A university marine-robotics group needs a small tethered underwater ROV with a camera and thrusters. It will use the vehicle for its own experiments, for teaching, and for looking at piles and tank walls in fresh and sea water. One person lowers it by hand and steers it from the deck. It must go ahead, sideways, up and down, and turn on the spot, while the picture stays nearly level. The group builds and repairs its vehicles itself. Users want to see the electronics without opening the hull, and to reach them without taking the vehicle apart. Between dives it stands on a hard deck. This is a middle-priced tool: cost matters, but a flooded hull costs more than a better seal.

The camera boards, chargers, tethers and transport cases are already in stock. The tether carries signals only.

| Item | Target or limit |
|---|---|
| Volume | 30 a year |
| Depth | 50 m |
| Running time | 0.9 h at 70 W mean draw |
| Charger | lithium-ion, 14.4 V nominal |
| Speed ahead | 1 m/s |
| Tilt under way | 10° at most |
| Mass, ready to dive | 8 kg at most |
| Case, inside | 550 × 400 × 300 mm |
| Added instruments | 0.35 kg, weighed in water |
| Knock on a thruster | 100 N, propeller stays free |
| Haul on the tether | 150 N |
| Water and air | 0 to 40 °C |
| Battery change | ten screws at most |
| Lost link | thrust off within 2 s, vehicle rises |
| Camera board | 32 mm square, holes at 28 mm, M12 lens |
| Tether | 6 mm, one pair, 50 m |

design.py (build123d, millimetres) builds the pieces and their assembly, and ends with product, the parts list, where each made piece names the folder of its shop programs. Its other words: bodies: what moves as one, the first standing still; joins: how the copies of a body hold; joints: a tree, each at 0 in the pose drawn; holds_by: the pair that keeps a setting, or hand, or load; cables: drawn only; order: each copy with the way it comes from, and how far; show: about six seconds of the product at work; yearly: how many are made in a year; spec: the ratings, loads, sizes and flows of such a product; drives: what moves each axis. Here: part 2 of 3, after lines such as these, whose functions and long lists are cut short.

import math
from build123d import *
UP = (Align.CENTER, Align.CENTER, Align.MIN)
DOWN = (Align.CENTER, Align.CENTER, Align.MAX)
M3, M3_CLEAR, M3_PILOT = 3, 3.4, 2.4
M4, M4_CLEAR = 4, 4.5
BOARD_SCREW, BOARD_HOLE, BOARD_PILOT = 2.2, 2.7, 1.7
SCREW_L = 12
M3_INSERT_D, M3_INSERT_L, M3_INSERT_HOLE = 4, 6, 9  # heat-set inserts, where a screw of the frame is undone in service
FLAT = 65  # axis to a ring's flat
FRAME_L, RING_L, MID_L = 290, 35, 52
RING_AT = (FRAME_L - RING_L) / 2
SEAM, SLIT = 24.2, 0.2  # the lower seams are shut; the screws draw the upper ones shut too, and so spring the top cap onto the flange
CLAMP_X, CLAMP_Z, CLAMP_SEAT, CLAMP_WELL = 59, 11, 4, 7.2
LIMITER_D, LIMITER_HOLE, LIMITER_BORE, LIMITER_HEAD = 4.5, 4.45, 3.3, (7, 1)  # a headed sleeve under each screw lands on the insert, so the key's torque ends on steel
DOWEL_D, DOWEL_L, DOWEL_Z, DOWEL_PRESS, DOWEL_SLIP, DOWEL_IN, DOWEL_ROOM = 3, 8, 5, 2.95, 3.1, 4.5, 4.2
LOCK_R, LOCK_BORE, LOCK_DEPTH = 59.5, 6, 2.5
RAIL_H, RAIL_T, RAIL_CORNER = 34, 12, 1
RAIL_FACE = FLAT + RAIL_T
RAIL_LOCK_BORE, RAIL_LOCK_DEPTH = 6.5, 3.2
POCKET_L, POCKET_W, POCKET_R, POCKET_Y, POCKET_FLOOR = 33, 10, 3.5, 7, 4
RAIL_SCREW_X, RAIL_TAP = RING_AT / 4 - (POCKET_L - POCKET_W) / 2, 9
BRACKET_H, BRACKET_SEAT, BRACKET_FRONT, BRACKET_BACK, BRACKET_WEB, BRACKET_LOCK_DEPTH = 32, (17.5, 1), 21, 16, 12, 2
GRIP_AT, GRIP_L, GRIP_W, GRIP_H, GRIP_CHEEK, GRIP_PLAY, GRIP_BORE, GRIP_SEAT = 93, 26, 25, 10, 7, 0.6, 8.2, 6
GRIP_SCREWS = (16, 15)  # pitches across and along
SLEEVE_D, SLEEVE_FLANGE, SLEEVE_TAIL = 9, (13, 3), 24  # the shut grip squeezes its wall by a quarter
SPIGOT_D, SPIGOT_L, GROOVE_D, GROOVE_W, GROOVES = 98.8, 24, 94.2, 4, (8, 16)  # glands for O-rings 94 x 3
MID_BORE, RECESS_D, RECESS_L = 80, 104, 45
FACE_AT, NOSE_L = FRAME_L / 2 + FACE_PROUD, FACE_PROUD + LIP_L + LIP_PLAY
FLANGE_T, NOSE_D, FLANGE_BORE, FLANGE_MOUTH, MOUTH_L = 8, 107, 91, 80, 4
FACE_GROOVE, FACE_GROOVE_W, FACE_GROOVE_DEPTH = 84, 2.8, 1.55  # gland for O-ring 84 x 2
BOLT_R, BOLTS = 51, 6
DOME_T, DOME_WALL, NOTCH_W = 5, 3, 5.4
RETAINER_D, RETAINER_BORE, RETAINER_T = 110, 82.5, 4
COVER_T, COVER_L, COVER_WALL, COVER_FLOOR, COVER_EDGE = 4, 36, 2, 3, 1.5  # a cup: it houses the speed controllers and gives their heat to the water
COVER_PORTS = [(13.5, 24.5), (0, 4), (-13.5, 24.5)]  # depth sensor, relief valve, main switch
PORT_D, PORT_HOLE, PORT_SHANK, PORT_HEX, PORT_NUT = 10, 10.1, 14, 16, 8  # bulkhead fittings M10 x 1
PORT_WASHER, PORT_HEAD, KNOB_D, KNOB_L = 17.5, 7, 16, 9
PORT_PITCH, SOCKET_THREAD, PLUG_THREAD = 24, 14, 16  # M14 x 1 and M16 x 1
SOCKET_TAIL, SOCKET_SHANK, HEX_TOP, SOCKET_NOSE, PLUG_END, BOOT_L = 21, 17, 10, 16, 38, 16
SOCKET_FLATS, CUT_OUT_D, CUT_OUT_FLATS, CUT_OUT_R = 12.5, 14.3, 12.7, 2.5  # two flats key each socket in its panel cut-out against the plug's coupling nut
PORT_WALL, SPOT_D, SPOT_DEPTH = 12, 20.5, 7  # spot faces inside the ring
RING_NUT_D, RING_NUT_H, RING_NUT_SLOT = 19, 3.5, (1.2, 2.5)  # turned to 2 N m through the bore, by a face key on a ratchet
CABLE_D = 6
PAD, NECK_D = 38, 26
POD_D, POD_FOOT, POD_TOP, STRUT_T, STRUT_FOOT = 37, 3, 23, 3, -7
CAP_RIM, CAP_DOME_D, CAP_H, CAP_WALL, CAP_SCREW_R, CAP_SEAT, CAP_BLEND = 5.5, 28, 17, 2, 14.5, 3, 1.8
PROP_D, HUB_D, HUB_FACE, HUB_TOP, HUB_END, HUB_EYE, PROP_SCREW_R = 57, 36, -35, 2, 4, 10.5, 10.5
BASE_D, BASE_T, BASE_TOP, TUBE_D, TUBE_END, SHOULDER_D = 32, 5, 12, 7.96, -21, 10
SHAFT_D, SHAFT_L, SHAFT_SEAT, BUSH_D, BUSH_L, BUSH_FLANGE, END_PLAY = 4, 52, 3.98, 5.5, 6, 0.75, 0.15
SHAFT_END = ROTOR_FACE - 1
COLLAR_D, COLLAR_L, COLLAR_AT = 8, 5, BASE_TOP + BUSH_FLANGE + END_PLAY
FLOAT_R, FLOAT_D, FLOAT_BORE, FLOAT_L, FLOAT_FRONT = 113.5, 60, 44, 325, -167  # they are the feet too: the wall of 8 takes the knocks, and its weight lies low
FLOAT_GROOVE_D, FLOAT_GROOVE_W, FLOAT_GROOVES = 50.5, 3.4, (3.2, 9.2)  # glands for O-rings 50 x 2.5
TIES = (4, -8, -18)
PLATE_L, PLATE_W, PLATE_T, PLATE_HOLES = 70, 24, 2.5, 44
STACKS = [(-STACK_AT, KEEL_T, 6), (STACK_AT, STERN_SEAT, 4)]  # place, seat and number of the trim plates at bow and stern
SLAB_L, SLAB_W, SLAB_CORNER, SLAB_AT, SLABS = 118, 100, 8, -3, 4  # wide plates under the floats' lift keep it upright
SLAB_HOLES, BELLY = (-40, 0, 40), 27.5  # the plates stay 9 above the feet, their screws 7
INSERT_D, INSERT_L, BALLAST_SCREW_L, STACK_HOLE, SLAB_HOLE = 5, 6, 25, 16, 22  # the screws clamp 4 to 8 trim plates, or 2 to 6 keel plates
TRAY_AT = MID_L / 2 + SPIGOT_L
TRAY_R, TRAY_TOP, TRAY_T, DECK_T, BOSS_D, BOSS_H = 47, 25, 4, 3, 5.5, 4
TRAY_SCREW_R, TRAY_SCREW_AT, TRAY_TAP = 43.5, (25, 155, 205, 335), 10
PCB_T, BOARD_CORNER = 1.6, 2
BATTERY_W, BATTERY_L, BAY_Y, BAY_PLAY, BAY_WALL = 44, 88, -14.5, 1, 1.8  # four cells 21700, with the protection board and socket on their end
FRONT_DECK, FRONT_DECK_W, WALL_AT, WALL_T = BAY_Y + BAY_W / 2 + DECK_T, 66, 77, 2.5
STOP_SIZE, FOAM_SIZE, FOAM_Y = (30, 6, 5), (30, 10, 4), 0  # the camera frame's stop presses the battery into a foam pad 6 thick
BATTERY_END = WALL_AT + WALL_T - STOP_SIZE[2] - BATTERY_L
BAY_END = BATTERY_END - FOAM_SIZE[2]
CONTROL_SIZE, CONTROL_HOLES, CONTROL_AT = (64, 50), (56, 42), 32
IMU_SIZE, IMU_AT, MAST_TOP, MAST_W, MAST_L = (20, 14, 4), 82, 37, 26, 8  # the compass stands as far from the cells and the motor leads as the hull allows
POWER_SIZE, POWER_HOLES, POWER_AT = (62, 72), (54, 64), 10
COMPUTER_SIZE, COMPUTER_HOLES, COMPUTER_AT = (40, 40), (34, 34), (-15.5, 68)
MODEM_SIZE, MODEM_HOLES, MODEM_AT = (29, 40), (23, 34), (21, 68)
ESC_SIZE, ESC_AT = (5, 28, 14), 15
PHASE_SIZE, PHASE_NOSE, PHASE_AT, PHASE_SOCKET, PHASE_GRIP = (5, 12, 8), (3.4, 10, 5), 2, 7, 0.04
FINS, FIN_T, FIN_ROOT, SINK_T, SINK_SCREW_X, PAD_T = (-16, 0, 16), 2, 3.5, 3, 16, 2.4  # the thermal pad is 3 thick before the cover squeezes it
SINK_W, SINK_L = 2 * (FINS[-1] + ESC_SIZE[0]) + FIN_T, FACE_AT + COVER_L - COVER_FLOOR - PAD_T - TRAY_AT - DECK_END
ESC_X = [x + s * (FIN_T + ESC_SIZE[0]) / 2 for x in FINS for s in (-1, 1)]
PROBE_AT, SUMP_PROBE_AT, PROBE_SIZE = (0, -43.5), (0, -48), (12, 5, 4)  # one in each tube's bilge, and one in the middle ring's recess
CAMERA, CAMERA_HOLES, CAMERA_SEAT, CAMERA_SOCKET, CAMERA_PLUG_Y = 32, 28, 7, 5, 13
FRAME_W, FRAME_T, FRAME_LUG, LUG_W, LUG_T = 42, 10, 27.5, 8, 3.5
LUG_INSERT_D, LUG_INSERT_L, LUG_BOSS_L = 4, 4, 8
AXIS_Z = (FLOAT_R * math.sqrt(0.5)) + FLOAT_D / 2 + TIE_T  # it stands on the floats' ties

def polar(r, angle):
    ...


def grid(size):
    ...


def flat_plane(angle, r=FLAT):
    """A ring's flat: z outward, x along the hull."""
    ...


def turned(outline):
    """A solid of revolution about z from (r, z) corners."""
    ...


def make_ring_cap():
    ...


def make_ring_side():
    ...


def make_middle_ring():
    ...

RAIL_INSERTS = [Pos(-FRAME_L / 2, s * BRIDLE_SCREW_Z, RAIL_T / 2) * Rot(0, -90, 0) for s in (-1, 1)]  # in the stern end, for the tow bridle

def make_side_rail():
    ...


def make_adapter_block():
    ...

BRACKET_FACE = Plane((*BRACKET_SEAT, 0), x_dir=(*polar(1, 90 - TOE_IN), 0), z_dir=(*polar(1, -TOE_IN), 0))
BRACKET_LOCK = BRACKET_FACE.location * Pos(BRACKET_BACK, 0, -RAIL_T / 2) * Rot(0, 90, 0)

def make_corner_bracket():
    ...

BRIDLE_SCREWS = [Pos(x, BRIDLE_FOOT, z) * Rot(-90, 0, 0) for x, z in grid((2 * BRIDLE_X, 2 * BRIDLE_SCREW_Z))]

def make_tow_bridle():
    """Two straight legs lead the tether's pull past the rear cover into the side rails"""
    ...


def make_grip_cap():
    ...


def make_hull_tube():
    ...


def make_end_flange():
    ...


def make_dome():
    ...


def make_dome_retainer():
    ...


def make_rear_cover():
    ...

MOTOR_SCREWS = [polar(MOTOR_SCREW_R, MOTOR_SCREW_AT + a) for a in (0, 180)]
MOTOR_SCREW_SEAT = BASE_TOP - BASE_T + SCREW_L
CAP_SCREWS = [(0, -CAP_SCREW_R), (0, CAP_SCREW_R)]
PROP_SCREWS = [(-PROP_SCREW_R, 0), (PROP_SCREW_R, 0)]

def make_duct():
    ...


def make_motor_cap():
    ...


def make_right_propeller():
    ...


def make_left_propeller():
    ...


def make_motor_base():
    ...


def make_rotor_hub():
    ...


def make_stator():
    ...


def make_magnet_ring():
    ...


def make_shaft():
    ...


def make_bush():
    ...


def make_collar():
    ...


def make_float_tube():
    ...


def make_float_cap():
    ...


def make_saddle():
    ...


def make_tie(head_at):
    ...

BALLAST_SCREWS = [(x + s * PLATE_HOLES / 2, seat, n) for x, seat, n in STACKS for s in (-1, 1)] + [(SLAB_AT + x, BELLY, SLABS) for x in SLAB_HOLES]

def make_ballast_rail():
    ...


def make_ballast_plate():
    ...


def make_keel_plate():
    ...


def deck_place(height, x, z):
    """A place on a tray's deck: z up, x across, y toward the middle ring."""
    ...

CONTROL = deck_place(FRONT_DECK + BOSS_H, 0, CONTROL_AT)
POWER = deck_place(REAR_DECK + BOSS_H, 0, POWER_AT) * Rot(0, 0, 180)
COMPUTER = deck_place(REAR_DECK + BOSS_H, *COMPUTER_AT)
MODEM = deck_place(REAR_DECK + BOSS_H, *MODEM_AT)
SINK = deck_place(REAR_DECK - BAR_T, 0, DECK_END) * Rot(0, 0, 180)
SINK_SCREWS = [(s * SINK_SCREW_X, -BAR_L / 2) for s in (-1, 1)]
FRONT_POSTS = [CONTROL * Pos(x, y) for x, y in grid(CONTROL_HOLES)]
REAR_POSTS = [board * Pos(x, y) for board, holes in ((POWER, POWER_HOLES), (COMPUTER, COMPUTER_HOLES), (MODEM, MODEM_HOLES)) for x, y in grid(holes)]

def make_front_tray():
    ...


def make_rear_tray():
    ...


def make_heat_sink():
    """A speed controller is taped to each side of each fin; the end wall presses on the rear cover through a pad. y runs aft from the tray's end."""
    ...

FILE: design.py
def make_camera_frame():
    with BuildPart() as frame:
        with BuildSketch():
            RectangleRounded(FRAME_W, FRAME_W, 5)
        extrude(amount=FRAME_T)
        with BuildSketch():
            SlotCenterToCenter(2 * FRAME_LUG, LUG_W)
        extrude(amount=LUG_T)
        with Locations((0, 0, CAMERA_SEAT)):
            Box(CAMERA + 0.6, CAMERA + 0.6, FRAME_T, align=UP, mode=Mode.SUBTRACT)
        Box(CAMERA - 10, CAMERA - 1, 2 * FRAME_T, mode=Mode.SUBTRACT)
        with Locations((0, -FRAME_W / 2, 0)):  # stop for the battery
            Box(*STOP_SIZE, align=(Align.CENTER, Align.MIN, Align.MAX))
        with Locations(*[(x, y, CAMERA_SEAT) for x, y in grid((CAMERA_HOLES, CAMERA_HOLES))]):
            Hole(BOARD_PILOT / 2, CAMERA_SEAT)
        with GridLocations(2 * FRAME_LUG, 0, 2, 1):
            Hole(M3_CLEAR / 2)
    return frame.part


def board(size, holes, hole=BOARD_HOLE):
    with BuildPart() as pcb:
        with BuildSketch():
            RectangleRounded(*size, BOARD_CORNER)
            with Locations(*grid(holes)):
                Circle(hole / 2, mode=Mode.SUBTRACT)
        extrude(amount=PCB_T)
    return pcb.part


def make_control_board():
    return board(CONTROL_SIZE, CONTROL_HOLES)


def make_power_board():
    return board(POWER_SIZE, POWER_HOLES)


def module(size, holes, parts):
    """A bought board with its larger parts as (x, y, length, width, height)."""
    with BuildPart() as unit:
        add(board(size, holes))
        for x, y, length, width, height in parts:
            with Locations((x, y, PCB_T)):
                Box(length, width, height, align=UP)
    return unit.part


def make_computer():
    return module(COMPUTER_SIZE, COMPUTER_HOLES, [(0, -2, 16, 16, 6), (0, 15, 26, 5, 6), (-16, 0, 5, 22, 6), (16, 0, 5, 22, 6), (0, -15.5, 12, 5, 6)])


def make_modem():
    return module(MODEM_SIZE, MODEM_HOLES, [(0, -8, 14, 14, 2), (0, 14, 16, 7, 6), (10, 2, 5, 12, 6), (-6, 4, 9, 8, 7)])


def make_camera():
    with BuildPart() as camera:
        add(board((CAMERA, CAMERA), (CAMERA_HOLES, CAMERA_HOLES), 2.3))
        with Locations((0, 0, PCB_T)):
            Box(16, 16, 4, align=UP)
            add(turned([(0, 0), (7, 0), (7, 9), (6, 9), (6, 11), (7.5, 11), (7.5, 15), (5.5, 15), (3.5, 13.5), (0, 14.2)]))  # M12 lens
        with Locations((0, CAMERA_PLUG_Y, 0)):
            Box(10, 4, CAMERA_SOCKET, align=DOWN)
    return camera.part


def make_block(length, width, height, corner=1):
    with BuildPart() as block:
        with BuildSketch():
            RectangleRounded(length, width, corner)
        extrude(amount=height)
    return block.part


def make_speed_controller():
    with BuildPart() as esc:
        add(make_block(*ESC_SIZE))
        with Locations((0, PHASE_AT, ESC_SIZE[2])):  # socket for the motor's three phases
            add(make_block(*PHASE_SIZE[:2], PHASE_SOCKET))
            with Locations((0, 0, PHASE_SOCKET - PHASE_NOSE[2])):
                add(make_block(*PHASE_NOSE), mode=Mode.SUBTRACT)
    return esc.part


def make_phase_plug():
    with BuildPart() as body:
        add(make_block(*PHASE_SIZE))
        with Locations((0, 0, -PHASE_NOSE[2])):
            add(make_block(PHASE_NOSE[0] + PHASE_GRIP, PHASE_NOSE[1] + PHASE_GRIP, PHASE_NOSE[2]))
    return body.part


# ---------------------------------------------------------------- Connectors, seals and screws


def bulkhead(thread, shank, washer, across, height):
    """A hexagon body on a washer with a gland for an O-ring, its thread pointing down."""
    r, seal = thread / 2, thread / 2 + 0.5
    with BuildPart() as body:
        add(turned([(0, -shank), (r, -shank), (r, 0), (seal, 0), (seal, 1.15), (seal + 2.1, 1.15), (seal + 2.1, 0), (washer / 2, 0), (washer / 2, 2), (0, 2)]))
        with BuildSketch(Plane.XY.offset(2)):
            RegularPolygon(across / 2, 6, major_radius=False)
            Circle(across / 2 + 1, mode=Mode.INTERSECT)
        extrude(amount=height - 2)
    return body.part


def make_hull_socket():
    with BuildPart() as body:
        add(bulkhead(SOCKET_THREAD, SOCKET_SHANK, 21, 18, HEX_TOP))
        with GridLocations(0, SOCKET_FLATS + SOCKET_THREAD, 1, 2):
            Box(SOCKET_THREAD, SOCKET_THREAD, SOCKET_SHANK, align=DOWN, mode=Mode.SUBTRACT)
        with Locations((0, 0, HEX_TOP)):
            Cylinder(PLUG_THREAD / 2, SOCKET_NOSE - HEX_TOP, align=UP)
            with Locations(*[polar(3, a) for a in (90, 210, 330)]):
                Cylinder(1, SOCKET_NOSE, align=UP, mode=Mode.SUBTRACT)
        Cylinder(5.5, SOCKET_TAIL, align=DOWN)
    return body.part


def make_socket_nut():
    depth, width = RING_NUT_SLOT
    with BuildPart() as nut:
        with BuildSketch():
            Circle(RING_NUT_D / 2)
            Circle(SOCKET_THREAD / 2, mode=Mode.SUBTRACT)
            with PolarLocations(RING_NUT_D / 2, 4):
                Rectangle(2 * depth, width, mode=Mode.SUBTRACT)
        extrude(amount=RING_NUT_H)
    return nut.part


def plug(barrel):
    nut = [(0, SOCKET_NOSE), (PLUG_THREAD / 2, SOCKET_NOSE), (PLUG_THREAD / 2, HEX_TOP + 0.3), (9.5, HEX_TOP + 0.3), (9.5, 19.5), (9, 20), (7.5, 20), (7.5, 18.5), (6.5, 18.5), (6.5, 21), (5, 21.5)]
    return turned(nut + barrel)


def make_cable_plug():
    return plug([(5, 25), (6, 26), (6, PLUG_END), (0, PLUG_END)])


def make_blanking_plug():
    return plug([(5, PLUG_END - 4), (6.2, PLUG_END - 3), (6.2, PLUG_END), (5, PLUG_END + 2), (4, PLUG_END + 2), (4, PLUG_END - 1), (0, PLUG_END - 1)])


def make_plug_boot():
    r = CABLE_D / 2 + 0.1
    return turned([(r, 0), (5.5, 0), (5.2, 5), (4.6, BOOT_L - 1), (4, BOOT_L), (r, BOOT_L)])


def make_tether_sleeve():
    r, (flange, thick) = CABLE_D / 2, SLEEVE_FLANGE
    return turned([(r, -thick), (flange / 2, -thick), (flange / 2, 0), (SLEEVE_D / 2, 0), (SLEEVE_D / 2, GRIP_L), (r + 0.8, GRIP_L + SLEEVE_TAIL), (r, GRIP_L + SLEEVE_TAIL)])


def make_depth_sensor():
    with BuildPart() as sensor:
        add(bulkhead(PORT_D, PORT_SHANK, PORT_WASHER, PORT_HEX, PORT_HEAD))
        with Locations((0, 0, PORT_HEAD)):
            Hole(1.5, 2)
    return sensor.part


def make_relief_valve():
    with BuildPart() as valve:
        add(bulkhead(PORT_D, PORT_SHANK, PORT_WASHER, PORT_HEX, PORT_HEAD))
        with Locations((0, 0, PORT_HEAD)):
            Cylinder(PORT_HEX / 2 - 1, KNOB_L, align=UP)
        with Locations((0, 0, PORT_HEAD + KNOB_L)):
            Hole(2.5, 2)
    return valve.part


def make_main_switch():
    with BuildPart() as switch:
        add(bulkhead(PORT_D, PORT_SHANK, PORT_WASHER, PORT_HEX, PORT_HEAD))
        with Locations((0, 0, PORT_HEAD)):
            Hole(PORT_D / 2 - 1.5, PORT_HEAD - 2)
    return switch.part


def make_switch_knob():
    with BuildPart() as knob:
        Cylinder(KNOB_D / 2, KNOB_L, align=UP)
        with PolarLocations(KNOB_D / 2 + 1, 6):
            Hole(2)
        Cylinder(PORT_D / 2 - 1.5, PORT_HEAD - 2, align=DOWN)
    return knob.part


def make_port_nut():
    with BuildPart() as nut:
        with BuildSketch():
            RegularPolygon(PORT_HEX / 2, 6, major_radius=False)
            Circle(PORT_D / 2, mode=Mode.SUBTRACT)
        extrude(amount=PORT_NUT)
    return nut.part


def make_o_ring(bore, cord):
    with BuildPart() as ring:
        Torus((bore + cord) / 2, cord / 2)
    return ring.part


def screw(d, length, head, key):
    """head: (r, z) from its underside's rim to its top; key: the socket across flats."""
    top = head[-1][1]
    with BuildPart() as solid:
        add(turned([(0, -length), (0.38 * d, -length), (d / 2, 0.12 * d - length), (d / 2, 0), *head, (0, top)]))
        with BuildSketch(Plane.XY.offset(top)):
            RegularPolygon(key / 2, 6, major_radius=False)
        extrude(amount=-0.6 * top, mode=Mode.SUBTRACT)
    return solid.part


def make_cap_screw(length):
    return screw(M3, length, [(2.75, 0), (2.75, 2.7), (2.5, 3)], 2.5)


def make_button_screw(d, length):
    return screw(d, length, [(r * d, z * d) for r, z in ((0.95, 0), (0.95, 0.08), (0.87, 0.22), (0.66, 0.42), (0.42, 0.55))], 0.63 * d)


def make_board_screw(length):
    return screw(BOARD_SCREW, length, [(2.1, 0), (2.1, 1), (1.4, 1.8)], 1.5)


def make_set_screw():
    with BuildPart() as solid:
        add(turned([(0, -3), (0.9, -3), (1.25, -2.7), (1.25, 0), (0, 0)]))
        with BuildSketch():
            RegularPolygon(0.65, 6, major_radius=False)
        extrude(amount=-1.2, mode=Mode.SUBTRACT)
    return solid.part


def make_insert(bore, d, length):
    return turned([(bore / 2, -length), (d / 2, -length), (d / 2, 0), (bore / 2, 0)])


def make_limiter():
    r, bore, (head, thick) = LIMITER_D / 2, LIMITER_BORE / 2, LIMITER_HEAD
    return turned([(bore, -CLAMP_SEAT), (r - 0.2, -CLAMP_SEAT), (r, 0.5 - CLAMP_SEAT), (r, 0), (head / 2, 0), (head / 2, thick), (bore, thick)])


def make_dowel():
    with BuildPart() as dowel:
        Cylinder(DOWEL_D / 2, DOWEL_L, align=UP)
        chamfer(dowel.edges().filter_by(GeomType.CIRCLE), 0.3)
    return dowel.part


# ---------------------------------------------------------------- Places

CENTRE = Pos(0, 0, AXIS_Z)
FRONT = CENTRE * Rot(90, 0, 0)  # z toward the dome, y up, x to port
REAR = CENTRE * Rot(0, 0, 180) * Rot(90, 0, 0)
ENDS = [FRONT, REAR]
FLIP = Rot(180, 0, 0)
RINGS = [end * Pos(0, 0, RING_AT) for end in ENDS]
FACES = [end * Pos(0, 0, FACE_AT) for end in ENDS]
CAPS = [ring * turn for ring in RINGS for turn in (Rot(0, 0, 0), FLIP)]  # top and bottom in turn
SIDES = [ring * Rot(0, a, 0) for ring in RINGS for a in (0, 180)]
# Both lower seams of each ring are dowelled, and one upper seam
DOWELS = [SIDES[k + j] * Pos(CLAMP_X, y, DOWEL_Z) * Rot(turn, 0, 0) for k in (0, 2) for j, y, turn in ((0, DOWEL_IN - SEAM, 90), (1, DOWEL_IN - SEAM, 90), (0, SEAM - SLIT - DOWEL_IN, -90))]
RAILS = [FRONT * flat_plane(a).location for a in (0, 180)]
CORNERS = [CENTRE * turn * Pos(RAIL_FACE, -RING_AT, 0) for turn in (Rot(0, 0, 0), Rot(0, 180, 0), Rot(180, 0, 0), Rot(0, 0, 180))]
THRUSTERS = [corner * BRACKET_FACE.location * Pos(0, 0, PAD) * Plane((0, 0, 0), x_dir=(0, 0, 1), z_dir=(1, 0, 0)).location for corner in CORNERS]
THRUSTERS += [CENTRE * Rot(0, 0, a) * Pos(RAIL_FACE + PAD, 0, 0) for a in (0, 180)]
AXES = ["front port", "front starboard", "rear port", "rear starboard", "upright port", "upright starboard"]
HANDS = [1, 1, -1, -1, 1, -1]
ROTORS = [t * Rot(0, 0, a) for t, a in zip(THRUSTERS, (-37, 30, 0, 0, 0, 0))]
SLOPES = [(RINGS[0], -45), (RINGS[0], -135), (RINGS[1], -135), (RINGS[1], -45)]  # port and starboard in turn
SADDLES = [ring * Rot(0, 0, a) * Pos(RAIL_FACE, 0, 0) for ring, a in SLOPES]
ADAPTERS = [ring * flat_plane(a).location for ring, a in SLOPES]
FLOATS = [FRONT * Pos(*polar(FLOAT_R, a), -FLOAT_FRONT) * FLIP for a in (-45, -135)]
FLOAT_CAPS = [tube_place * end for tube_place in FLOATS for end in (FLIP, Pos(0, 0, FLOAT_L))]
KEEL = FRONT * flat_plane(-90).location * Rot(0, 0, 180)
FRONT_TRAY, REAR_TRAY = (end * Pos(0, 0, TRAY_AT) for end in ENDS)
CAMERA_FRAME = FRONT_TRAY * Pos(0, 0, WALL_AT + WALL_T)
CAMERA_LUGS = [CAMERA_FRAME * Pos(s * FRAME_LUG, 0) for s in (-1, 1)]
BATTERY = FRONT_TRAY * Pos(0, BAY_Y, BATTERY_END)
IMU = FRONT_TRAY * deck_place(MAST_TOP, 0, IMU_AT)
PROBES = [FRONT_TRAY * Pos(*PROBE_AT, TRAY_T), FRONT * Pos(*SUMP_PROBE_AT, -RECESS_L / 2), REAR_TRAY * Pos(*PROBE_AT, TRAY_T)]
HEAT_SINK = REAR_TRAY * SINK
BRIDLE = CENTRE * Pos(0, FRAME_L / 2, 0)
GRIP = BRIDLE * Pos(0, GRIP_AT, 0)
SLEEVE = GRIP * Pos(0, -GRIP_L / 2, 0) * Rot(-90, 0, 0)
COVER_FITTINGS = [FACES[1] * Pos(x, y, COVER_L) for x, y in COVER_PORTS]


def port(side, upper, front):
    """A socket's place on the middle ring; side is 1 for port and -1 for starboard."""
    return FRONT * flat_plane(90 - side * 45).location * Pos(front * PORT_PITCH / 2, -side * upper * PORT_PITCH / 2)


# In the order of AXES, then the tether and the charging inlet
PORTS = [port(s, upper, front) for upper, front in ((-1, 1), (-1, -1), (1, 1)) for s in (1, -1)] + [port(-1, 1, -1), port(1, 1, -1)]
ESCS = [HEAT_SINK * Pos(s * x, ESC_AT) for x in ESC_X[:2:-1] for s in (1, -1)]
PHASE_PLUGS = [esc * Pos(0, PHASE_AT, ESC_SIZE[2] + PHASE_SOCKET) for esc in ESCS]
HULL_SEALS = [end * Pos(0, 0, z) for end in ENDS for g in GROOVES for z in (MID_L / 2 + g, FACE_AT - FLANGE_T - g)]
RING_LOCKS = [ring * Pos(*polar(LOCK_R, a), RING_L / 2 - LOCK_DEPTH) for ring in RINGS for a in (0, 180, -45, -135, -90)]
ADAPTER_LOCKS = [a * Pos(RING_L / 2 - LOCK_DEPTH, 0, RAIL_T / 2) * Rot(0, 90, 0) for a in ADAPTERS]
# A bracket's peg is locked from under the rail; an upright thruster's from above and below, a level one's from behind and below
RAIL_LOCKS = [CENTRE * Pos(s * (FLAT + RAIL_T / 2), y, 0) * turn * Pos(0, 0, RAIL_H / 2 - RAIL_LOCK_DEPTH)
              for y, turn in ((-RING_AT, FLIP), (RING_AT, FLIP), (0, FLIP), (0, Rot(0, 0, 0))) for s in (1, -1)]
BRACKET_LOCKS = [corner * BRACKET_LOCK * Pos(0, 0, -LOCK_DEPTH) for corner in CORNERS]
BRACKET_LOCKS += [Pos((corner * BRACKET_FACE.location * Pos(0, 0, -RAIL_T / 2)).position) * FLIP * Pos(0, 0, BRACKET_H / 2 - BRACKET_LOCK_DEPTH) for corner in CORNERS]
LIMITERS = [cap * flat_plane(90, SEAM + CLAMP_SEAT).location * Pos(x, y) for cap in CAPS for x, y in grid((2 * CLAMP_Z, 2 * CLAMP_X))]
CLAMP_SCREWS = [p * Pos(0, 0, LIMITER_HEAD[1]) for p in LIMITERS]
TOW_SCREWS = [BRIDLE * p for p in BRIDLE_SCREWS] + [GRIP * Pos(x, y, GRIP_SEAT) for x, y in grid(GRIP_SCREWS)]
# Four in each ring side, two in each rail, four in the tow bridle
FRAME_INSERTS = [side * Pos(CLAMP_X, y, z) * Rot(turn, 0, 0) for side in SIDES for y, turn in ((SEAM - SLIT, -90), (-SEAM, 90)) for z in (-CLAMP_Z, CLAMP_Z)]
FRAME_INSERTS += [rail * p for rail in RAILS for p in RAIL_INSERTS] + [GRIP * Pos(x, y) for x, y in grid(GRIP_SCREWS)]
RAIL_SCREWS = [rail * Pos(x, y, POCKET_FLOOR) for rail in RAILS for x, y in grid((2 * RAIL_SCREW_X, 2 * POCKET_Y))]
TRAY_SCREWS = [tray * Pos(*polar(TRAY_SCREW_R, a), TRAY_T) for tray in (FRONT_TRAY, REAR_TRAY) for a in TRAY_SCREW_AT]
BOLT_CIRCLE = [Pos(*polar(BOLT_R, 90 + k * 360 / BOLTS)) for k in range(BOLTS)]
BOARD_SCREWS = [tray * post * Pos(0, 0, PCB_T) for tray, posts in ((FRONT_TRAY, FRONT_POSTS), (REAR_TRAY, REAR_POSTS)) for post in posts]
PLATES = [KEEL * Pos(x, 0, seat + k * PLATE_T) for x, seat, n in STACKS for k in range(n)]
KEEL_PLATES = [KEEL * Pos(SLAB_AT, 0, BELLY + k * PLATE_T) for k in range(SLABS)]

# The ties' heads lie outboard, inboard, or high on the starboard bow
TIE_PLACES = [saddle * Pos(0, 0, z) * (FLIP if k in (1, 2) else Rot(0, 0, 0)) for k, saddle in enumerate(SADDLES) for z in TIES]
TIE_HEADS = {"Outer tie": (8, (1, 7, 10)), "Upper tie": (62, (5,)), "Inner tie": (-92, (0, 2, 3, 4, 6, 8, 9, 11))}

if __name__ == "__main__":
    cap, side, rail, adapter, bracket = make_ring_cap(), make_ring_side(), make_side_rail(), make_adapter_block(), make_corner_bracket()
    hull_tube, flange, float_tube, float_cap, saddle = make_hull_tube(), make_end_flange(), make_float_tube(), make_float_cap(), make_saddle()
    duct, motor_cap, base, hub, right, left = make_duct(), make_motor_cap(), make_motor_base(), make_rotor_hub(), make_right_propeller(), make_left_propeller()
    stator, magnets, shaft, bush, collar, set_screw = make_stator(), make_magnet_ring(), make_shaft(), make_bush(), make_collar(), make_set_screw()
    hull_socket, cable_plug, boot, plate, insert = make_hull_socket(), make_cable_plug(), make_plug_boot(), make_ballast_plate(), make_insert(M4, INSERT_D, INSERT_L)
    hull_seal, face_seal, float_seal, socket_seal, port_seal = (make_o_ring(*size) for size in ((94, 3), (84, 2), (50, 2.5), (15, 1.5), (11, 1.5)))
    cap_screw, lock_screw, board_screw = make_cap_screw(SCREW_L), make_cap_screw(SCREW_L), make_board_screw(8)
    button, long_button, forming_button = make_button_screw(M3, 10), make_button_screw(M3, 14), make_button_screw(M3, 10)
    keel_plate, ballast_screw, dowel, lug_insert = make_keel_plate(), make_button_screw(M4, BALLAST_SCREW_L), make_dowel(), make_insert(M3, LUG_INSERT_D, LUG_INSERT_L)
    ties = {name: make_tie(angle) for name, (angle, _) in TIE_HEADS.items()}
    esc, phase_plug, probe, port_nut = make_speed_controller(), make_phase_plug(), make_block(*PROBE_SIZE), make_port_nut()
    socket_nut, limiter, frame_insert = make_socket_nut(), make_limiter(), make_insert(M3, M3_INSERT_D, M3_INSERT_L)
    assembly = Compound(children=[
        FRONT * make_middle_ring(),  # Middle ring-1
        *[p * cap for p in CAPS],  # Ring cap
        *[p * side for p in SIDES],  # Ring side
        *[p * dowel for p in DOWELS],  # Dowel
        *[p * rail for p in RAILS],  # Side rail
        *[p * adapter for p in ADAPTERS],  # Adapter block
        *[p * bracket for p in CORNERS],  # Corner bracket
        *[p * frame_insert for p in FRAME_INSERTS],  # Frame insert
        *[p * limiter for p in LIMITERS],  # Compression limiter
        BRIDLE * make_tow_bridle(),  # Tow bridle-1
        GRIP * make_grip_cap(),  # Grip cap-1
        SLEEVE * make_tether_sleeve(),  # Tether sleeve-1
        *[p * Pos(0, 0, MID_L / 2) * hull_tube for p in ENDS],  # Hull tube
        *[p * flange for p in FACES],  # End flange
        FACES[0] * make_dome(),  # Dome-1
        FACES[0] * Pos(0, 0, DOME_T) * make_dome_retainer(),  # Dome retainer-1
        FACES[1] * make_rear_cover(),  # Rear cover-1
        *[p * hull_seal for p in HULL_SEALS],  # Hull O-ring
        *[p * Pos(0, 0, -FACE_GROOVE_DEPTH / 2) * face_seal for p in FACES],  # Face O-ring
        *[p * duct for p in THRUSTERS],  # Duct
        *[p * Pos(0, 0, POD_TOP) * motor_cap for p in THRUSTERS],  # Motor cap
        *[p * base for p in THRUSTERS],  # Motor base
        *[p * stator for p in THRUSTERS],  # Motor stator
        *[p * seat * bush for p in THRUSTERS for seat in (Pos(0, 0, BASE_TOP), Pos(0, 0, TUBE_END) * FLIP)],  # Bush
        *[p * hub for p in ROTORS],  # Rotor hub
        *[p * magnets for p in ROTORS],  # Motor rotor
        *[p * Pos(0, 0, SHAFT_END) * shaft for p in ROTORS],  # Shaft
        *[p * Pos(0, 0, COLLAR_AT) * collar for p in ROTORS],  # Shaft collar
        *[p * Pos(SHAFT_D / 2 + 3, 0, COLLAR_AT + COLLAR_L / 2) * Rot(0, 90, 0) * set_screw for p in ROTORS],  # Set screw
        *[p * right for p, hand in zip(ROTORS, HANDS) if hand > 0],  # Right propeller
        *[p * left for p, hand in zip(ROTORS, HANDS) if hand < 0],  # Left propeller
        *[p * Pos(x, y, HUB_FACE) * FLIP * button for p in ROTORS for x, y in PROP_SCREWS],  # Propeller screw
        *[p * Pos(x, y, MOTOR_SCREW_SEAT) * cap_screw for p in THRUSTERS for x, y in MOTOR_SCREWS],  # Motor screw
        *[p * Pos(x, y, POD_TOP + CAP_SEAT) * forming_button for p in THRUSTERS for x, y in CAP_SCREWS],  # Cap screw
        *[p * hull_socket for p in PORTS],  # Hull socket
        *[p * Pos(0, 0, 0.575) * socket_seal for p in PORTS],  # Socket O-ring
        *[p * Pos(0, 0, -PORT_WALL) * FLIP * socket_nut for p in PORTS],  # Socket nut
        *[p * cable_plug for p in PORTS[:-1]],  # Cable plug
        *[p * Pos(0, 0, PLUG_END) * boot for p in PORTS[:-1]],  # Plug boot
        PORTS[-1] * make_blanking_plug(),  # Blanking plug-1
        COVER_FITTINGS[0] * make_depth_sensor(),  # Depth sensor-1
        COVER_FITTINGS[1] * make_relief_valve(),  # Relief valve-1
        COVER_FITTINGS[2] * make_main_switch(),  # Main switch-1
        COVER_FITTINGS[2] * Pos(0, 0, PORT_HEAD) * make_switch_knob(),  # Switch knob-1
        *[p * Pos(0, 0, 0.575) * port_seal for p in COVER_FITTINGS],  # Port O-ring
        *[p * Pos(0, 0, -COVER_FLOOR - PORT_NUT) * port_nut for p in COVER_FITTINGS],  # Port nut
        *[p * saddle for p in SADDLES],  # Saddle
        *[p * float_tube for p in FLOATS],  # Float tube
        *[p * float_cap for p in FLOAT_CAPS],  # Float cap
        *[p * Pos(0, 0, -g) * float_seal for p in FLOAT_CAPS for g in FLOAT_GROOVES],  # Float O-ring
        *[TIE_PLACES[k] * ties["Outer tie"] for k in TIE_HEADS["Outer tie"][1]],  # Outer tie
        *[TIE_PLACES[k] * ties["Upper tie"] for k in TIE_HEADS["Upper tie"][1]],  # Upper tie
        *[TIE_PLACES[k] * ties["Inner tie"] for k in TIE_HEADS["Inner tie"][1]],  # Inner tie
        KEEL * make_ballast_rail(),  # Ballast rail-1
        *[KEEL * Pos(x, 0, seat) * insert for x, seat, _ in BALLAST_SCREWS],  # Insert
        *[p * plate for p in PLATES],  # Ballast plate
        *[p * keel_plate for p in KEEL_PLATES],  # Keel plate

        *[KEEL * Pos(x, 0, seat + n * PLATE_T) * ballast_screw for x, seat, n in BALLAST_SCREWS],  # Ballast screw
        FRONT_TRAY * make_front_tray(),  # Front tray-1
        REAR_TRAY * make_rear_tray(),  # Rear tray-1
        CAMERA_FRAME * make_camera_frame(),  # Camera frame-1
        CAMERA_FRAME * Pos(0, 0, CAMERA_SEAT) * make_camera(),  # Camera-1
        FRONT_TRAY * CONTROL * make_control_board(),  # Control board-1
        REAR_TRAY * POWER * make_power_board(),  # Power board-1
        REAR_TRAY * COMPUTER * make_computer(),  # Computer-1
        REAR_TRAY * MODEM * make_modem(),  # Tether modem-1
        IMU * make_block(*IMU_SIZE),  # Inertial sensor-1
        *[p * probe for p in PROBES],  # Leak sensor
        BATTERY * make_block(BATTERY_W, BATTERY_W, BATTERY_L, BATTERY_W / 4),  # Battery-1
        FRONT_TRAY * Pos(0, FOAM_Y, BAY_END) * make_block(*FOAM_SIZE),  # Foam pad-1
        HEAT_SINK * make_heat_sink(),  # Heat sink-1
        HEAT_SINK * Pos(0, SINK_L, (ESC_SIZE[2] - SINK_T) / 2) * Rot(-90, 0, 0) * make_block(SINK_W, ESC_SIZE[2] + SINK_T, PAD_T),  # Thermal pad-1
        *[HEAT_SINK * Pos(x, y, -SINK_T) * FLIP * forming_button for x, y in SINK_SCREWS],  # Sink screw
        *[p * esc for p in ESCS],  # Speed controller
        *[p * phase_plug for p in PHASE_PLUGS],  # Phase plug
        *[p * lug_insert for p in CAMERA_LUGS],  # Lug insert
        *[p * Pos(0, 0, LUG_T) * button for p in CAMERA_LUGS],  # Lug screw
        *[p * lock_screw for p in RING_LOCKS + ADAPTER_LOCKS + RAIL_LOCKS + BRACKET_LOCKS],  # Lock screw
        *[p * cap_screw for p in CLAMP_SCREWS + RAIL_SCREWS + TRAY_SCREWS + TOW_SCREWS],  # Frame screw
        *[FACES[0] * p * Pos(0, 0, DOME_T + RETAINER_T) * long_button for p in BOLT_CIRCLE],  # Dome screw
        *[FACES[1] * p * Pos(0, 0, COVER_T) * button for p in BOLT_CIRCLE],  # Cover screw
        *[p * board_screw for p in BOARD_SCREWS],  # Board screw
        *[CAMERA_FRAME * Pos(x, y, CAMERA_SEAT + PCB_T) * board_screw for x, y in grid((CAMERA_HOLES, CAMERA_HOLES))],  # Camera screw
    ])

# ---------------------------------------------------------------- Product

STEEL = {"material": "stainless steel 316", "finish": "stainless steel"}
ALLOY = {"material": "aluminium 6061-T6", "finish": "aluminium"}


def made(name, material, finish, **more):
    return {name: {"folder": name.lower().replace(" ", "_"), "material": material, "finish": finish, **more}}


def thread(male, d, pitch, start, end):
    return {"male": male, "d": d, "pitch": pitch, "from": list(start), "to": list(end)}


def shank(d, pitch, length):
    return [thread(True, d, pitch, (0, 0, 0), (0, 0, -length))]


PLUG_NUT = [thread(False, PLUG_THREAD, 1, (0, 0, HEX_TOP + 0.3), (0, 0, SOCKET_NOSE))]
MOTOR = "flooded brushless outrunner motor kit 2216, 350 KV, 14.4 V 90 W, 9 teeth, 12 magnets, epoxy sealed, sensorless"
SWITCH = "sealed rotary on-off switch in a bulkhead M10 x 1, contacts inside the hull, 24 V 3 A, 100 m"
FORMING_BUTTON = {"bought": "button head thread-forming screw for plastics 3 x 10, A4", **STEEL, "grams": 0.7, "threads": shank(M3, -1.1, 10)}
TIE = {"bought": "black UV-stabilised nylon tie 4.8 x 250, drawn round float and saddle", "material": "nylon PA6", "finish": "black plastic", "grams": 1.6, "flexible": True}

PIECES = {
    # The frame is cut from black ABS, which weighs next to nothing in water. The floats lie low: with a frame of aluminium the weight would lie over the buoyancy
    **made("Middle ring", "ABS", "#1d2029 plastic"),
    **made("Ring cap", "ABS", "#1d2029 plastic"),
    **made("Ring side", "ABS", "#1d2029 plastic"),
    **made("Side rail", "ABS", "#1d2029 plastic"),
    **made("Adapter block", "ABS", "#1d2029 plastic"),
    **made("Corner bracket", "PA12", "#1d2029 plastic"),
    **made("Tow bridle", "PA12", "#1d2029 plastic"),
    **made("Grip cap", "PA12", "#1d2029 plastic"),
    **made("Hull tube", "acrylic", "clear"),
    **made("End flange", "aluminium 6061-T6", "black anodised"),
    **made("Dome retainer", "aluminium 6061-T6", "black anodised"),
    **made("Rear cover", "aluminium 6061-T6", "black anodised"),
    **made("Duct", "PA12", "#20232c plastic"),
    **made("Motor cap", "PA12", "#1f2f86 plastic"),
    **made("Motor base", "aluminium 6061-T6", "black anodised"),
    **made("Rotor hub", "aluminium 6061-T6", "black anodised"),
    **made("Shaft", "stainless steel 316", "stainless steel"),
    **made("Right propeller", "PA12", "#e6bb00 plastic"),
    **made("Left propeller", "PA12", "#e6bb00 plastic"),
    **made("Saddle", "PA12", "#e2e2d8 plastic"),
    **made("Float tube", "acrylic", "clear"),
    **made("Float cap", "acetal (POM)", "white plastic"),
    **made("Ballast rail", "PA12", "#e2e2d8 plastic"),
    **made("Ballast plate", "stainless steel 316", "stainless steel"),
    **made("Keel plate", "stainless steel 316", "stainless steel"),
    **made("Heat sink", "aluminium 6061-T6", "aluminium"),
    **made("Front tray", "PA12", "#1d2029 plastic"),
    **made("Rear tray", "PA12", "#1d2029 plastic"),
    **made("Camera frame", "PA12", "#c9c9c2 plastic"),
    **made("Control board", "FR4", "#17191c plastic"),
    **made("Power board", "FR4", "#17191c plastic"),
    "Dome": {"bought": "optical dome port 81 x 3, flange 107 x 5 with six notches, moulded and annealed acrylic, 100 m", "material": "acrylic", "finish": "clear", "grams": 63},
    "Motor stator": {"bought": MOTOR, "material": "copper on silicon steel, in epoxy", "finish": "copper", "grams": 30},
    "Motor rotor": {"bought": MOTOR, "material": "stainless steel 430 and coated neodymium", "finish": "dark grey paint", "grams": 32},
    "Bush": {"bought": "flanged plain bush 4 x 5.5 x 6, flange 9.5, plastic, for use under water", "material": "filled PPS", "finish": "dark grey plastic", "grams": 0.15},
    "Shaft collar": {"bought": "shaft collar DIN705 A 4 x 8 x 5", **STEEL, "grams": 1.4, "threads": [thread(False, 2.5, 0.45, (COLLAR_D / 2, 0, COLLAR_L / 2), (SHAFT_D / 2, 0, COLLAR_L / 2))]},
    "Set screw": {"bought": "ISO4026 M2.5x3", **STEEL},
    "Hull O-ring": {"bought": "ORING 94x3", "material": "rubber FKM", "finish": "#18a58c rubber"},
    "Face O-ring": {"bought": "ORING 84x2", "material": "rubber FKM", "finish": "#18a58c rubber"},
    "Float O-ring": {"bought": "ORING 50x2.5", "material": "silicone", "finish": "#c4262e rubber"},
    "Socket O-ring": {"bought": "ORING 15x1.5", "material": "rubber NBR", "finish": "black rubber"},
    "Port O-ring": {"bought": "ORING 11x1.5", "material": "rubber NBR", "finish": "black rubber"},
    "Hull socket": {"bought": "underwater bulkhead socket M14 x 1 with two flats 12.5, 3 poles, keyed, 60 V, 15 A, 100 m", **ALLOY, "grams": 15,
                    "threads": shank(SOCKET_THREAD, 1, SOCKET_SHANK) + [thread(True, PLUG_THREAD, 1, (0, 0, HEX_TOP), (0, 0, SOCKET_NOSE))]},
    "Socket nut": {"bought": "slotted ring nut M14 x 1, 19 x 3.5", **ALLOY, "grams": 1.2, "threads": [thread(False, SOCKET_THREAD, 1, (0, 0, 0), (0, 0, RING_NUT_H))]},
    "Cable plug": {"bought": "underwater cable plug, 3 poles, keyed, with coupling nut and seal, 60 V, 15 A, 100 m", **ALLOY, "grams": 11, "threads": PLUG_NUT},
    "Blanking plug": {"bought": "underwater blanking plug, with coupling nut and seal, 100 m", **ALLOY, "grams": 9, "threads": PLUG_NUT},
    "Plug boot": {"bought": "adhesive-lined cable boot 6 mm", "material": "rubber CR", "finish": "black rubber", "grams": 1},
    "Tether sleeve": {"bought": "flanged cable strain-relief sleeve 6 x 9 x 50, with tapered bend guard", "material": "rubber CR", "finish": "black rubber", "grams": 2.6},
    "Depth sensor": {"bought": "depth and temperature sensor MS5837-30BA in a bulkhead M10 x 1, I2C, 3.3 V", **ALLOY, "grams": 8, "threads": shank(PORT_D, 1, PORT_SHANK)},
    "Relief valve": {"bought": "enclosure pressure relief valve M10 x 1, opens at 0.5 bar, its core unscrews for the vacuum test, 100 m", **ALLOY, "grams": 11, "threads": shank(PORT_D, 1, PORT_SHANK)},
    "Main switch": {"bought": SWITCH, **ALLOY, "grams": 8, "threads": shank(PORT_D, 1, PORT_SHANK)},
    "Switch knob": {"bought": SWITCH, **ALLOY, "grams": 5},
    "Port nut": {"bought": "bulkhead nut M10 x 1, 16 across flats", **ALLOY, "grams": 3, "threads": [thread(False, PORT_D, 1, (0, 0, 0), (0, 0, PORT_NUT))]},
    # One kind of tie, with its head in three places and its tail cut flush
    "Outer tie": TIE,
    "Upper tie": TIE,
    "Inner tie": TIE,
    "Insert": {"bought": "INSERT M4x6", **STEEL},
    "Frame insert": {"bought": "INSERT M3x6", **STEEL},
    "Compression limiter": {"bought": "headed compression limiter for M3, knurled, 4.5 x 4, head 7 x 1", **STEEL, "grams": 0.5},
    "Lug insert": {"bought": "INSERT M3x4"},
    "Dowel": {"bought": "ISO2338 3x8", **STEEL},
    "Camera": {"bought": "USB board camera 32 x 32, 1080p, M12 lens, 5 V 1 W", "material": "FR4", "finish": "#26262b plastic", "grams": 12},
    "Computer": {"bought": "single-board computer 40 x 40 with Ethernet and USB, 5 V 2 W", "material": "FR4", "finish": "#1c4f8a plastic", "grams": 16},
    "Tether modem": {"bought": "two-wire power-line Ethernet modem board 29 x 40, 5 V 1 W", "material": "FR4", "finish": "#1c6a3c plastic", "grams": 12},
    "Inertial sensor": {"bought": "9-axis inertial sensor module with compass, I2C, 3.3 V, on mounting tape", "material": "FR4", "finish": "#4a2a78 plastic", "grams": 2},
    "Leak sensor": {"bought": "leak sensor probe with sponge tip, self-adhesive", "material": "FR4", "finish": "#d8c880 plastic", "grams": 0.5},
    "Battery": {"bought": "lithium-ion battery pack 4S1P 21700, 14.4 V 5 Ah, 30 A, with protection board and thermistor, XT60 socket and pull tab, 44 x 44 x 88", "material": "PVC", "finish": "#5c6b5c plastic", "grams": 315},
    "Foam pad": {"bought": "self-adhesive foam pad 30 x 10 x 6", "material": "foam", "finish": "black foam", "grams": 0.3},
    "Thermal pad": {"bought": "soft thermal gap pad 44 x 17 x 3, 3 W/mK, tacky on one side", "material": "silicone", "finish": "grey rubber", "grams": 6},
    "Speed controller": {"bought": "brushless speed controller (ESC) 20 A, 2S to 4S, reversing, with current limit and stall cut-off, XT30 lead, MR30 socket", "material": "FR4", "finish": "#2a2a30 plastic", "grams": 8},
    "Phase plug": {"bought": "MR30 plug, 3 poles, keyed, 15 A", "material": "nylon PA6", "finish": "yellow plastic", "grams": 1.2},
    "Lock screw": {"bought": "socket head thread-forming screw for plastics 3 x 12, A4", **STEEL, "grams": 1, "threads": shank(M3, -1.1, SCREW_L)},
    "Cap screw": FORMING_BUTTON,
    "Sink screw": FORMING_BUTTON,
    # Propeller, motor, set and ballast screws take thread lock; those in ABS or near acrylic take only grease
    "Frame screw": {"bought": "ISO4762 M3x12", **STEEL},
    "Motor screw": {"bought": "ISO4762 M3x12", **STEEL},
    "Propeller screw": {"bought": "ISO7380 M3x10", **STEEL},
    "Cover screw": {"bought": "ISO7380 M3x10", **STEEL},
    "Dome screw": {"bought": "ISO7380 M3x14", **STEEL},
    "Lug screw": {"bought": "ISO7380 M3x10", **STEEL},
    "Ballast screw": {"bought": f"ISO7380 M4x{BALLAST_SCREW_L}", **STEEL},
    "Board screw": {"bought": "TAPPING 2.2x8", **STEEL},
    "Camera screw": {"bought": "TAPPING 2.2x8", **STEEL},
}


def way(place, *direction):
    """A direction of a piece, as it lies in the product."""
    return [round(v, 6) for v in (place * Pos(*direction)).position - place.position]


def point(place, *at):
    return [round(v, 3) for v in (place * Pos(*at)).position]


def copies(name, first, count=1):
    return [f"{name}-{k}" for k in range(first, first + count)]


def put(names, place=None, direction=(0, 0, 1), travel=40):
    step = {"put": [names] if isinstance(names, str) else names}
    return step if place is None else {**step, "from": way(place, *direction), "travel": travel}


def screws(name, places, first, count):
    """One step for each screw, along its own axis."""
    return [put(f"{name}-{k}", places[k - 1], travel=16) for k in range(first, first + count)]


X, Y, BACK = (1, 0, 0), (0, 1, 0), (0, 0, -1)
PROPELLERS = [f"{'Right' if hand > 0 else 'Left'} propeller-{HANDS[:k + 1].count(hand)}" for k, hand in enumerate(HANDS)]
LOCKS = RING_LOCKS + ADAPTER_LOCKS + RAIL_LOCKS + BRACKET_LOCKS
FRAME_SCREWS = CLAMP_SCREWS + RAIL_SCREWS + TRAY_SCREWS + TOW_SCREWS
INSERTED = [name for name in copies("Ring side", 1, 4) for _ in range(4)] + [name for name in copies("Side rail", 1, 2) for _ in range(2)] + ["Tow bridle-1"] * 4
TIE_NAMES = {k: f"{name}-{i + 1}" for name, (_, places) in TIE_HEADS.items() for i, k in enumerate(places)}

BODIES, JOINS, ORDER = {"frame": ["Middle ring-1"], "switch knob": ["Switch knob-1"]}, [], []
for n, (axis, place, rotor, prop) in enumerate(zip(AXES, THRUSTERS, ROTORS, PROPELLERS), 1):
    pair = 2 * n - 1
    BODIES[f"{axis} rotor"] = [f"{name}-{n}" for name in ("Rotor hub", "Motor rotor", "Shaft", "Shaft collar", "Set screw")] + [prop] + copies("Propeller screw", pair, 2)
    JOINS += [[f"Shaft-{n}", f"Rotor hub-{n}", "press"], [f"Motor rotor-{n}", f"Rotor hub-{n}", "glue"], [f"Motor stator-{n}", f"Motor base-{n}", "glue"]]
    JOINS += [[name, f"Motor base-{n}", "press"] for name in copies("Bush", pair, 2)]
    ORDER += [
        {"group": f"{axis} rotor", "steps": [put(f"Rotor hub-{n}"), put(f"Shaft-{n}", place, travel=20), put(f"Motor rotor-{n}", place, travel=60)]},
        {"group": f"{axis} motor", "steps": [
            put(f"Motor base-{n}"), put(f"Motor stator-{n}", place, BACK), put(f"Bush-{pair}", place), put(f"Bush-{pair + 1}", place, BACK),
            put(f"@{axis} rotor", place, BACK, 50), put(f"Shaft collar-{n}", place), put(f"Set screw-{n}", rotor, X, 20)]},
        {"group": f"{axis} thruster", "steps": [
            put(f"Duct-{n}"), put(f"@{axis} motor", place, BACK, 55), put(copies("Motor screw", pair, 2), place), put(f"Motor cap-{n}", place),
            put(copies("Cap screw", pair, 2), place), put(prop, place, BACK, 45), put(copies("Propeller screw", pair, 2), place, BACK)]},
    ]

ORDER += [
    {"group": "camera", "steps": [put("Camera frame-1"), put("Camera-1", FRONT), put(copies("Camera screw", 1, 4), FRONT)]},
    {"group": "front tray", "steps": [
        put("Front tray-1"), put(copies("Lug insert", 1, 2), FRONT), put("Foam pad-1", FRONT, travel=110), put("Leak sensor-1", FRONT, (0, -1, 0)), put("Inertial sensor-1", FRONT, Y),
        put("Control board-1", FRONT, Y), put(copies("Board screw", 1, 4), FRONT, Y)]},
    {"group": "heat sink", "steps": [put("Heat sink-1"), put(copies("Speed controller", 1, 6), HEAT_SINK), put("Thermal pad-1", HEAT_SINK, Y)]},
    {"group": "rear tray", "steps": [
        put("Rear tray-1"), put("Leak sensor-3", REAR, (0, -1, 0)), {"put": ["Power board-1"], "path": [way(REAR, 0, 3, 0), way(REAR, 0, 0, 130)]},
        put(["Computer-1", "Tether modem-1"], REAR, Y),
        put(copies("Board screw", 5, 12), REAR, Y), put("@heat sink", REAR), put(copies("Sink screw", 1, 2), HEAT_SINK, BACK)]},
    {"group": "rear cover", "steps": [
        put("Rear cover-1"), put(copies("Port O-ring", 1, 3), REAR), put(["Depth sensor-1", "Relief valve-1"], REAR), put(["Main switch-1", "Switch knob-1"], REAR),
        put(copies("Port nut", 1, 3), REAR, BACK)]},
    {"group": "flange 1", "steps": [
        put("End flange-1"), put("Hull O-ring-2", FRONT, BACK), put("Hull O-ring-4", FRONT, BACK), put("Face O-ring-1", FRONT)]},
    {"group": "flange 2", "steps": [
        put("End flange-2"), put("Hull O-ring-6", REAR, BACK), put("Hull O-ring-8", REAR, BACK), put("Face O-ring-2", REAR)]},
    *[{"group": f"float cap {k + 1}", "steps": [put(f"Float cap-{k + 1}"), *[put(name, p, BACK) for name in copies("Float O-ring", 2 * k + 1, 2)]]} for k, p in enumerate(FLOAT_CAPS)],
    *[{"group": f"float {k + 1}", "steps": [put(f"Float tube-{k + 1}"), *[put(f"@float cap {j + 1}", FLOAT_CAPS[j]) for j in (2 * k, 2 * k + 1)]]} for k in range(2)],
    {"group": "keel", "steps": [
        put("Ballast rail-1"), put(copies("Insert", 1, len(BALLAST_SCREWS)), KEEL), *[put(f"Ballast plate-{k + 1}", KEEL) for k in range(len(PLATES))],
        *[put(name, KEEL) for name in copies("Keel plate", 1, SLABS)], put(copies("Ballast screw", 1, len(BALLAST_SCREWS)), KEEL, travel=50)]},
    *[{"group": host, "steps": [put(host), *[put(f"Frame insert-{k + 1}", p, travel=12) for k, p in enumerate(FRAME_INSERTS) if INSERTED[k] == host]]} for host in dict.fromkeys(INSERTED)],
    *[{"group": f"ring cap {k + 1}", "steps": [put(f"Ring cap-{k + 1}"), put(copies("Compression limiter", 4 * k + 1, 4), p, Y, 20)]} for k, p in enumerate(CAPS)],
    # A motor's cable is threaded through its duct, cap and boot, and the tether through its sleeve and boot, before the plug is soldered on
    *[{"group": f"plug {k + 1}", "steps": [put(f"Cable plug-{k + 1}"), put(f"Plug boot-{k + 1}", p)]} for k, p in enumerate(PORTS[:-1])],
    put("Middle ring-1"), {"put": ["Leak sensor-2"], "path": [way(FRONT, 0, 0, 10), way(FRONT, 0, 40, 0), way(FRONT, 0, 0, 80)]},
    # Each socket comes with its inner wires on, long enough to hang out of the rear spigot; its nut is threaded over them.
    # Sockets, plugs and both boards take lead-free solder, SAC305
    *[step for k, p in enumerate(PORTS) for step in (
        put(f"Socket O-ring-{k + 1}", p), put(f"Hull socket-{k + 1}", p), {"put": [f"Socket nut-{k + 1}"], "path": [way(p, 0, 0, -35), way(REAR, 0, 0, 80)]})],
    *[put(f"Hull O-ring-{4 * k + j}", end) for k, end in enumerate(ENDS) for j in (1, 3)],
    *[put(f"@Side rail-{k + 1}", p) for k, p in enumerate(RAILS)], *screws("Frame screw", FRAME_SCREWS, 17, 8),
    *[put(f"@Ring side-{k + 1}", RINGS[k // 2]) for k in range(len(SIDES))], *[put(f"Dowel-{k + 1}", p, travel=12) for k, p in enumerate(DOWELS)],
    *[put(f"Corner bracket-{k + 1}", p, X) for k, p in enumerate(CORNERS)],
    *[step for k in (1, 3) for step in (put(f"@ring cap {k + 1}", CAPS[k], Y, 60), *screws("Frame screw", FRAME_SCREWS, 4 * k + 1, 4))],
    *screws("Lock screw", LOCKS, 15, 4),
    # The thrusters are locked before the floats lie under them; later, the short arm of a hexagon key reaches their lower screws
    *[put(f"@{axis} thruster", p, X) for axis, p in zip(AXES[:4], THRUSTERS)], *screws("Lock screw", LOCKS, 23, 8),
    *[put(f"@{axis} thruster", p, X) for axis, p in zip(AXES[4:], THRUSTERS[4:])], *screws("Lock screw", LOCKS, 19, 4),
    *[put(f"{name}-{k + 1}", p) for k, p in enumerate(ADAPTERS) for name in ("Adapter block", "Saddle")],
    put("@keel", KEEL), *screws("Lock screw", LOCKS, 1, 14),
    *[put(f"@float {k + 1}", SADDLES[k], X, 60) for k in range(2)],
    {"put": list(TIE_NAMES.values()), "in_place": "tied"},
    # The hull is filled and closed inside the finished frame, and opens the same way: valve open, tow bridle and top cap off, flange and tube drawn out
    put("@rear tray", REAR, travel=150), *screws("Frame screw", FRAME_SCREWS, 29, 4),
    put("@front tray", FRONT, travel=150), *screws("Frame screw", FRAME_SCREWS, 25, 4),
    *[step for k, end in enumerate(ENDS) for step in (put(f"Hull tube-{k + 1}", end, travel=170), put(f"@flange {k + 1}", end, travel=80))],
    *[step for k in (0, 2) for step in (put(f"@ring cap {k + 1}", CAPS[k], Y, 60), *screws("Frame screw", FRAME_SCREWS, 4 * k + 1, 4))],
    # With the rear cover off, the speed controllers stand out of the hull, and their phase plugs go in from above
    put(copies("Phase plug", 1, 6), HEAT_SINK, travel=20), put("@rear cover", REAR, travel=60), put(copies("Cover screw", 1, BOLTS), REAR, travel=50),
    # The battery is changed through the dome's opening: eight screws, all in metal, and the tubes stay on their seals
    put("Battery-1", FRONT, travel=170), put("@camera", FRONT, travel=70), put(copies("Lug screw", 1, 2), FRONT, travel=70),
    put("Dome-1", FRONT, travel=60), put("Dome retainer-1", FRONT, travel=60), put(copies("Dome screw", 1, BOLTS), FRONT),
    *[put(f"@plug {k + 1}", p) for k, p in enumerate(PORTS[:-1])],
    put("Blanking plug-1", PORTS[-1]),
    put("@Tow bridle-1", BRIDLE, Y, 60), *screws("Frame screw", FRAME_SCREWS, 33, 4),
    put("Tether sleeve-1", GRIP), put("Grip cap-1", GRIP), *screws("Frame screw", FRAME_SCREWS, 37, 4),
]

JOINS += [[f"Ring cap-{2 * k + 1}", f"End flange-{k + 1}", "clamp"] for k in range(len(ENDS))]
JOINS += [[name, "Ballast rail-1", "press"] for name in copies("Insert", 1, len(BALLAST_SCREWS))]  # knurled, and melted in with a hot tip
JOINS += [[name, "Front tray-1", "press"] for name in copies("Lug insert", 1, 2)]
JOINS += [[f"Frame insert-{k + 1}", host, "press"] for k, host in enumerate(INSERTED)]
JOINS += [[f"Compression limiter-{k + 1}", f"Ring cap-{k // 4 + 1}", "press"] for k in range(len(LIMITERS))]
JOINS += [[f"Dowel-{k + 1}", f"Ring side-{side}", "press"] for k, side in enumerate((1, 2, 1, 3, 4, 3))]
JOINS += [[name, other, "tie"] for k, name in TIE_NAMES.items() for other in (f"Saddle-{k // 3 + 1}", f"Float tube-{k // 3 % 2 + 1}")]
# Only the O-rings' friction, 40 N or more, holds the float caps; they are pushed in at 60 C, so that the air inside pushes with 14 N at most in the sun
JOINS += [[f"Float O-ring-{k + 1}", f"Float tube-{k // 4 + 1}", "press"] for k in range(2 * len(FLOAT_CAPS))]
JOINS += [[f"Plug boot-{k}", f"Cable plug-{k}", "glue"] for k in range(1, len(PORTS))]
JOINS += [[name, "Heat sink-1", "glue"] for name in copies("Speed controller", 1, 6) + ["Thermal pad-1"]]  # on thermal tape, which peels off for a change
JOINS += [[f"Phase plug-{n}", f"Speed controller-{n}", "press"] for n in range(1, 7)]
JOINS += [[name, "Front tray-1", "glue"] for name in ("Inertial sensor-1", "Leak sensor-1", "Foam pad-1")]  # on mounting tape
JOINS += [["Leak sensor-2", "Middle ring-1", "glue"], ["Leak sensor-3", "Rear tray-1", "glue"]]


def lead(d, finish, *stops):
    """A cable through stops: (x, y, z) from the hull's centre, or (point, direction) where it is held."""
    held = [s if len(s) == 2 else (point(CENTRE, *s), None) for s in stops]
    at = [Vector(*p) for p, _ in held]
    ways = [Vector(*w) if w else (at[k + 1] - at[k]).normalized() + (at[k] - at[k - 1]).normalized() for k, (_, w) in enumerate(held)]
    return {"d": d, "finish": finish, "through": [["frame", list(p), [round(v, 4) for v in w.normalized()]] for p, w in zip(at, ways)]}


def along(place, heights, sense, x=0, y=0):
    """Stops on a straight run along a piece's z."""
    return [(point(place, x, y, z), way(place, 0, 0, sense)) for z in heights]


def leaving(place, at, top=PCB_T, straight=14):
    return along(place, (top, top + straight), 1, *at)


def entering(place, at, top=PCB_T, straight=14):
    return along(place, (top + straight, top), -1, *at)


def sided(side, stops):
    return [(side * x, y, z) for x, y, z in stops]


FRONT_LOOP = [(125, -18, 90), (156, -32, 76), (167, -48, 45), (159, -69, 17)]
REAR_LOOP = [(124, 14, 89), (155, 22, 80), (168, 41, 55), (161, 66, 23)]
UPRIGHT_LOOP = [(96, -16, 118), (119, -22, 132), (140, -23, 122), (144, -19, 101), (131, -11, 80), (112, -4, 62)]
# From the plug to the grip
TETHER_SLACK = [(point(CENTRE, -96, 32, 109), [-0.3, 1, 0.1]), (-94, 68, 95), (-85, 110, 68), (-65, 152, 44), (-42, 184, 26), (point(CENTRE, -13, 199, 8), [0.8, 0.4, -0.5])]
TETHER_RUN = [(-22, 318, -10), (-78, 342, -2), (-140, 346, 46), (-194, 348, 67), (-252, 350, 82), (-310, 350, 101)]
ON_CONTROL, ON_POWER, ON_COMPUTER, ON_MODEM = FRONT_TRAY * CONTROL, REAR_TRAY * POWER, REAR_TRAY * COMPUTER, REAR_TRAY * MODEM
MODULE_PLUG = PCB_T + 6
FORWARD, AFT = [0, -1, 0], [0, 1, 0]
PHASE_BEND, PHASE_LANES = 12, [[(26, 34, 24), (25, 100, 24)], [(30, 60, 19), (29, 100, 20)], [(9.5, 40, 32), (10, 100, 28)]]


def coil(centre, r, start, sense, rise):
    """One level turn of slack, from the angle start; sense is 1 for anticlockwise seen from above."""
    turn = [start + sense * 90 * k for k in range(5)]
    return [(point(CENTRE * Pos(*centre), *polar(r, a), rise * k / 4), [*polar(1, a + sense * 90), rise / (2 * math.pi * r)]) for k, a in enumerate(turn)]


# Slack to draw the battery out, or to lift the camera or the rear cover off, before the lead is unplugged
BATTERY_SLACK = coil((9, -8, -24), 19, 180, -1, 7)
CAMERA_SLACK = coil((11, -88, 38), 11, 180, 1, -4)
SENSOR_SLACK, SWITCH_SLACK = coil((-12.5, 124, 29), 11, 180, 1, 5), coil((12.5, 124, 29), 11, 0, -1, 5)
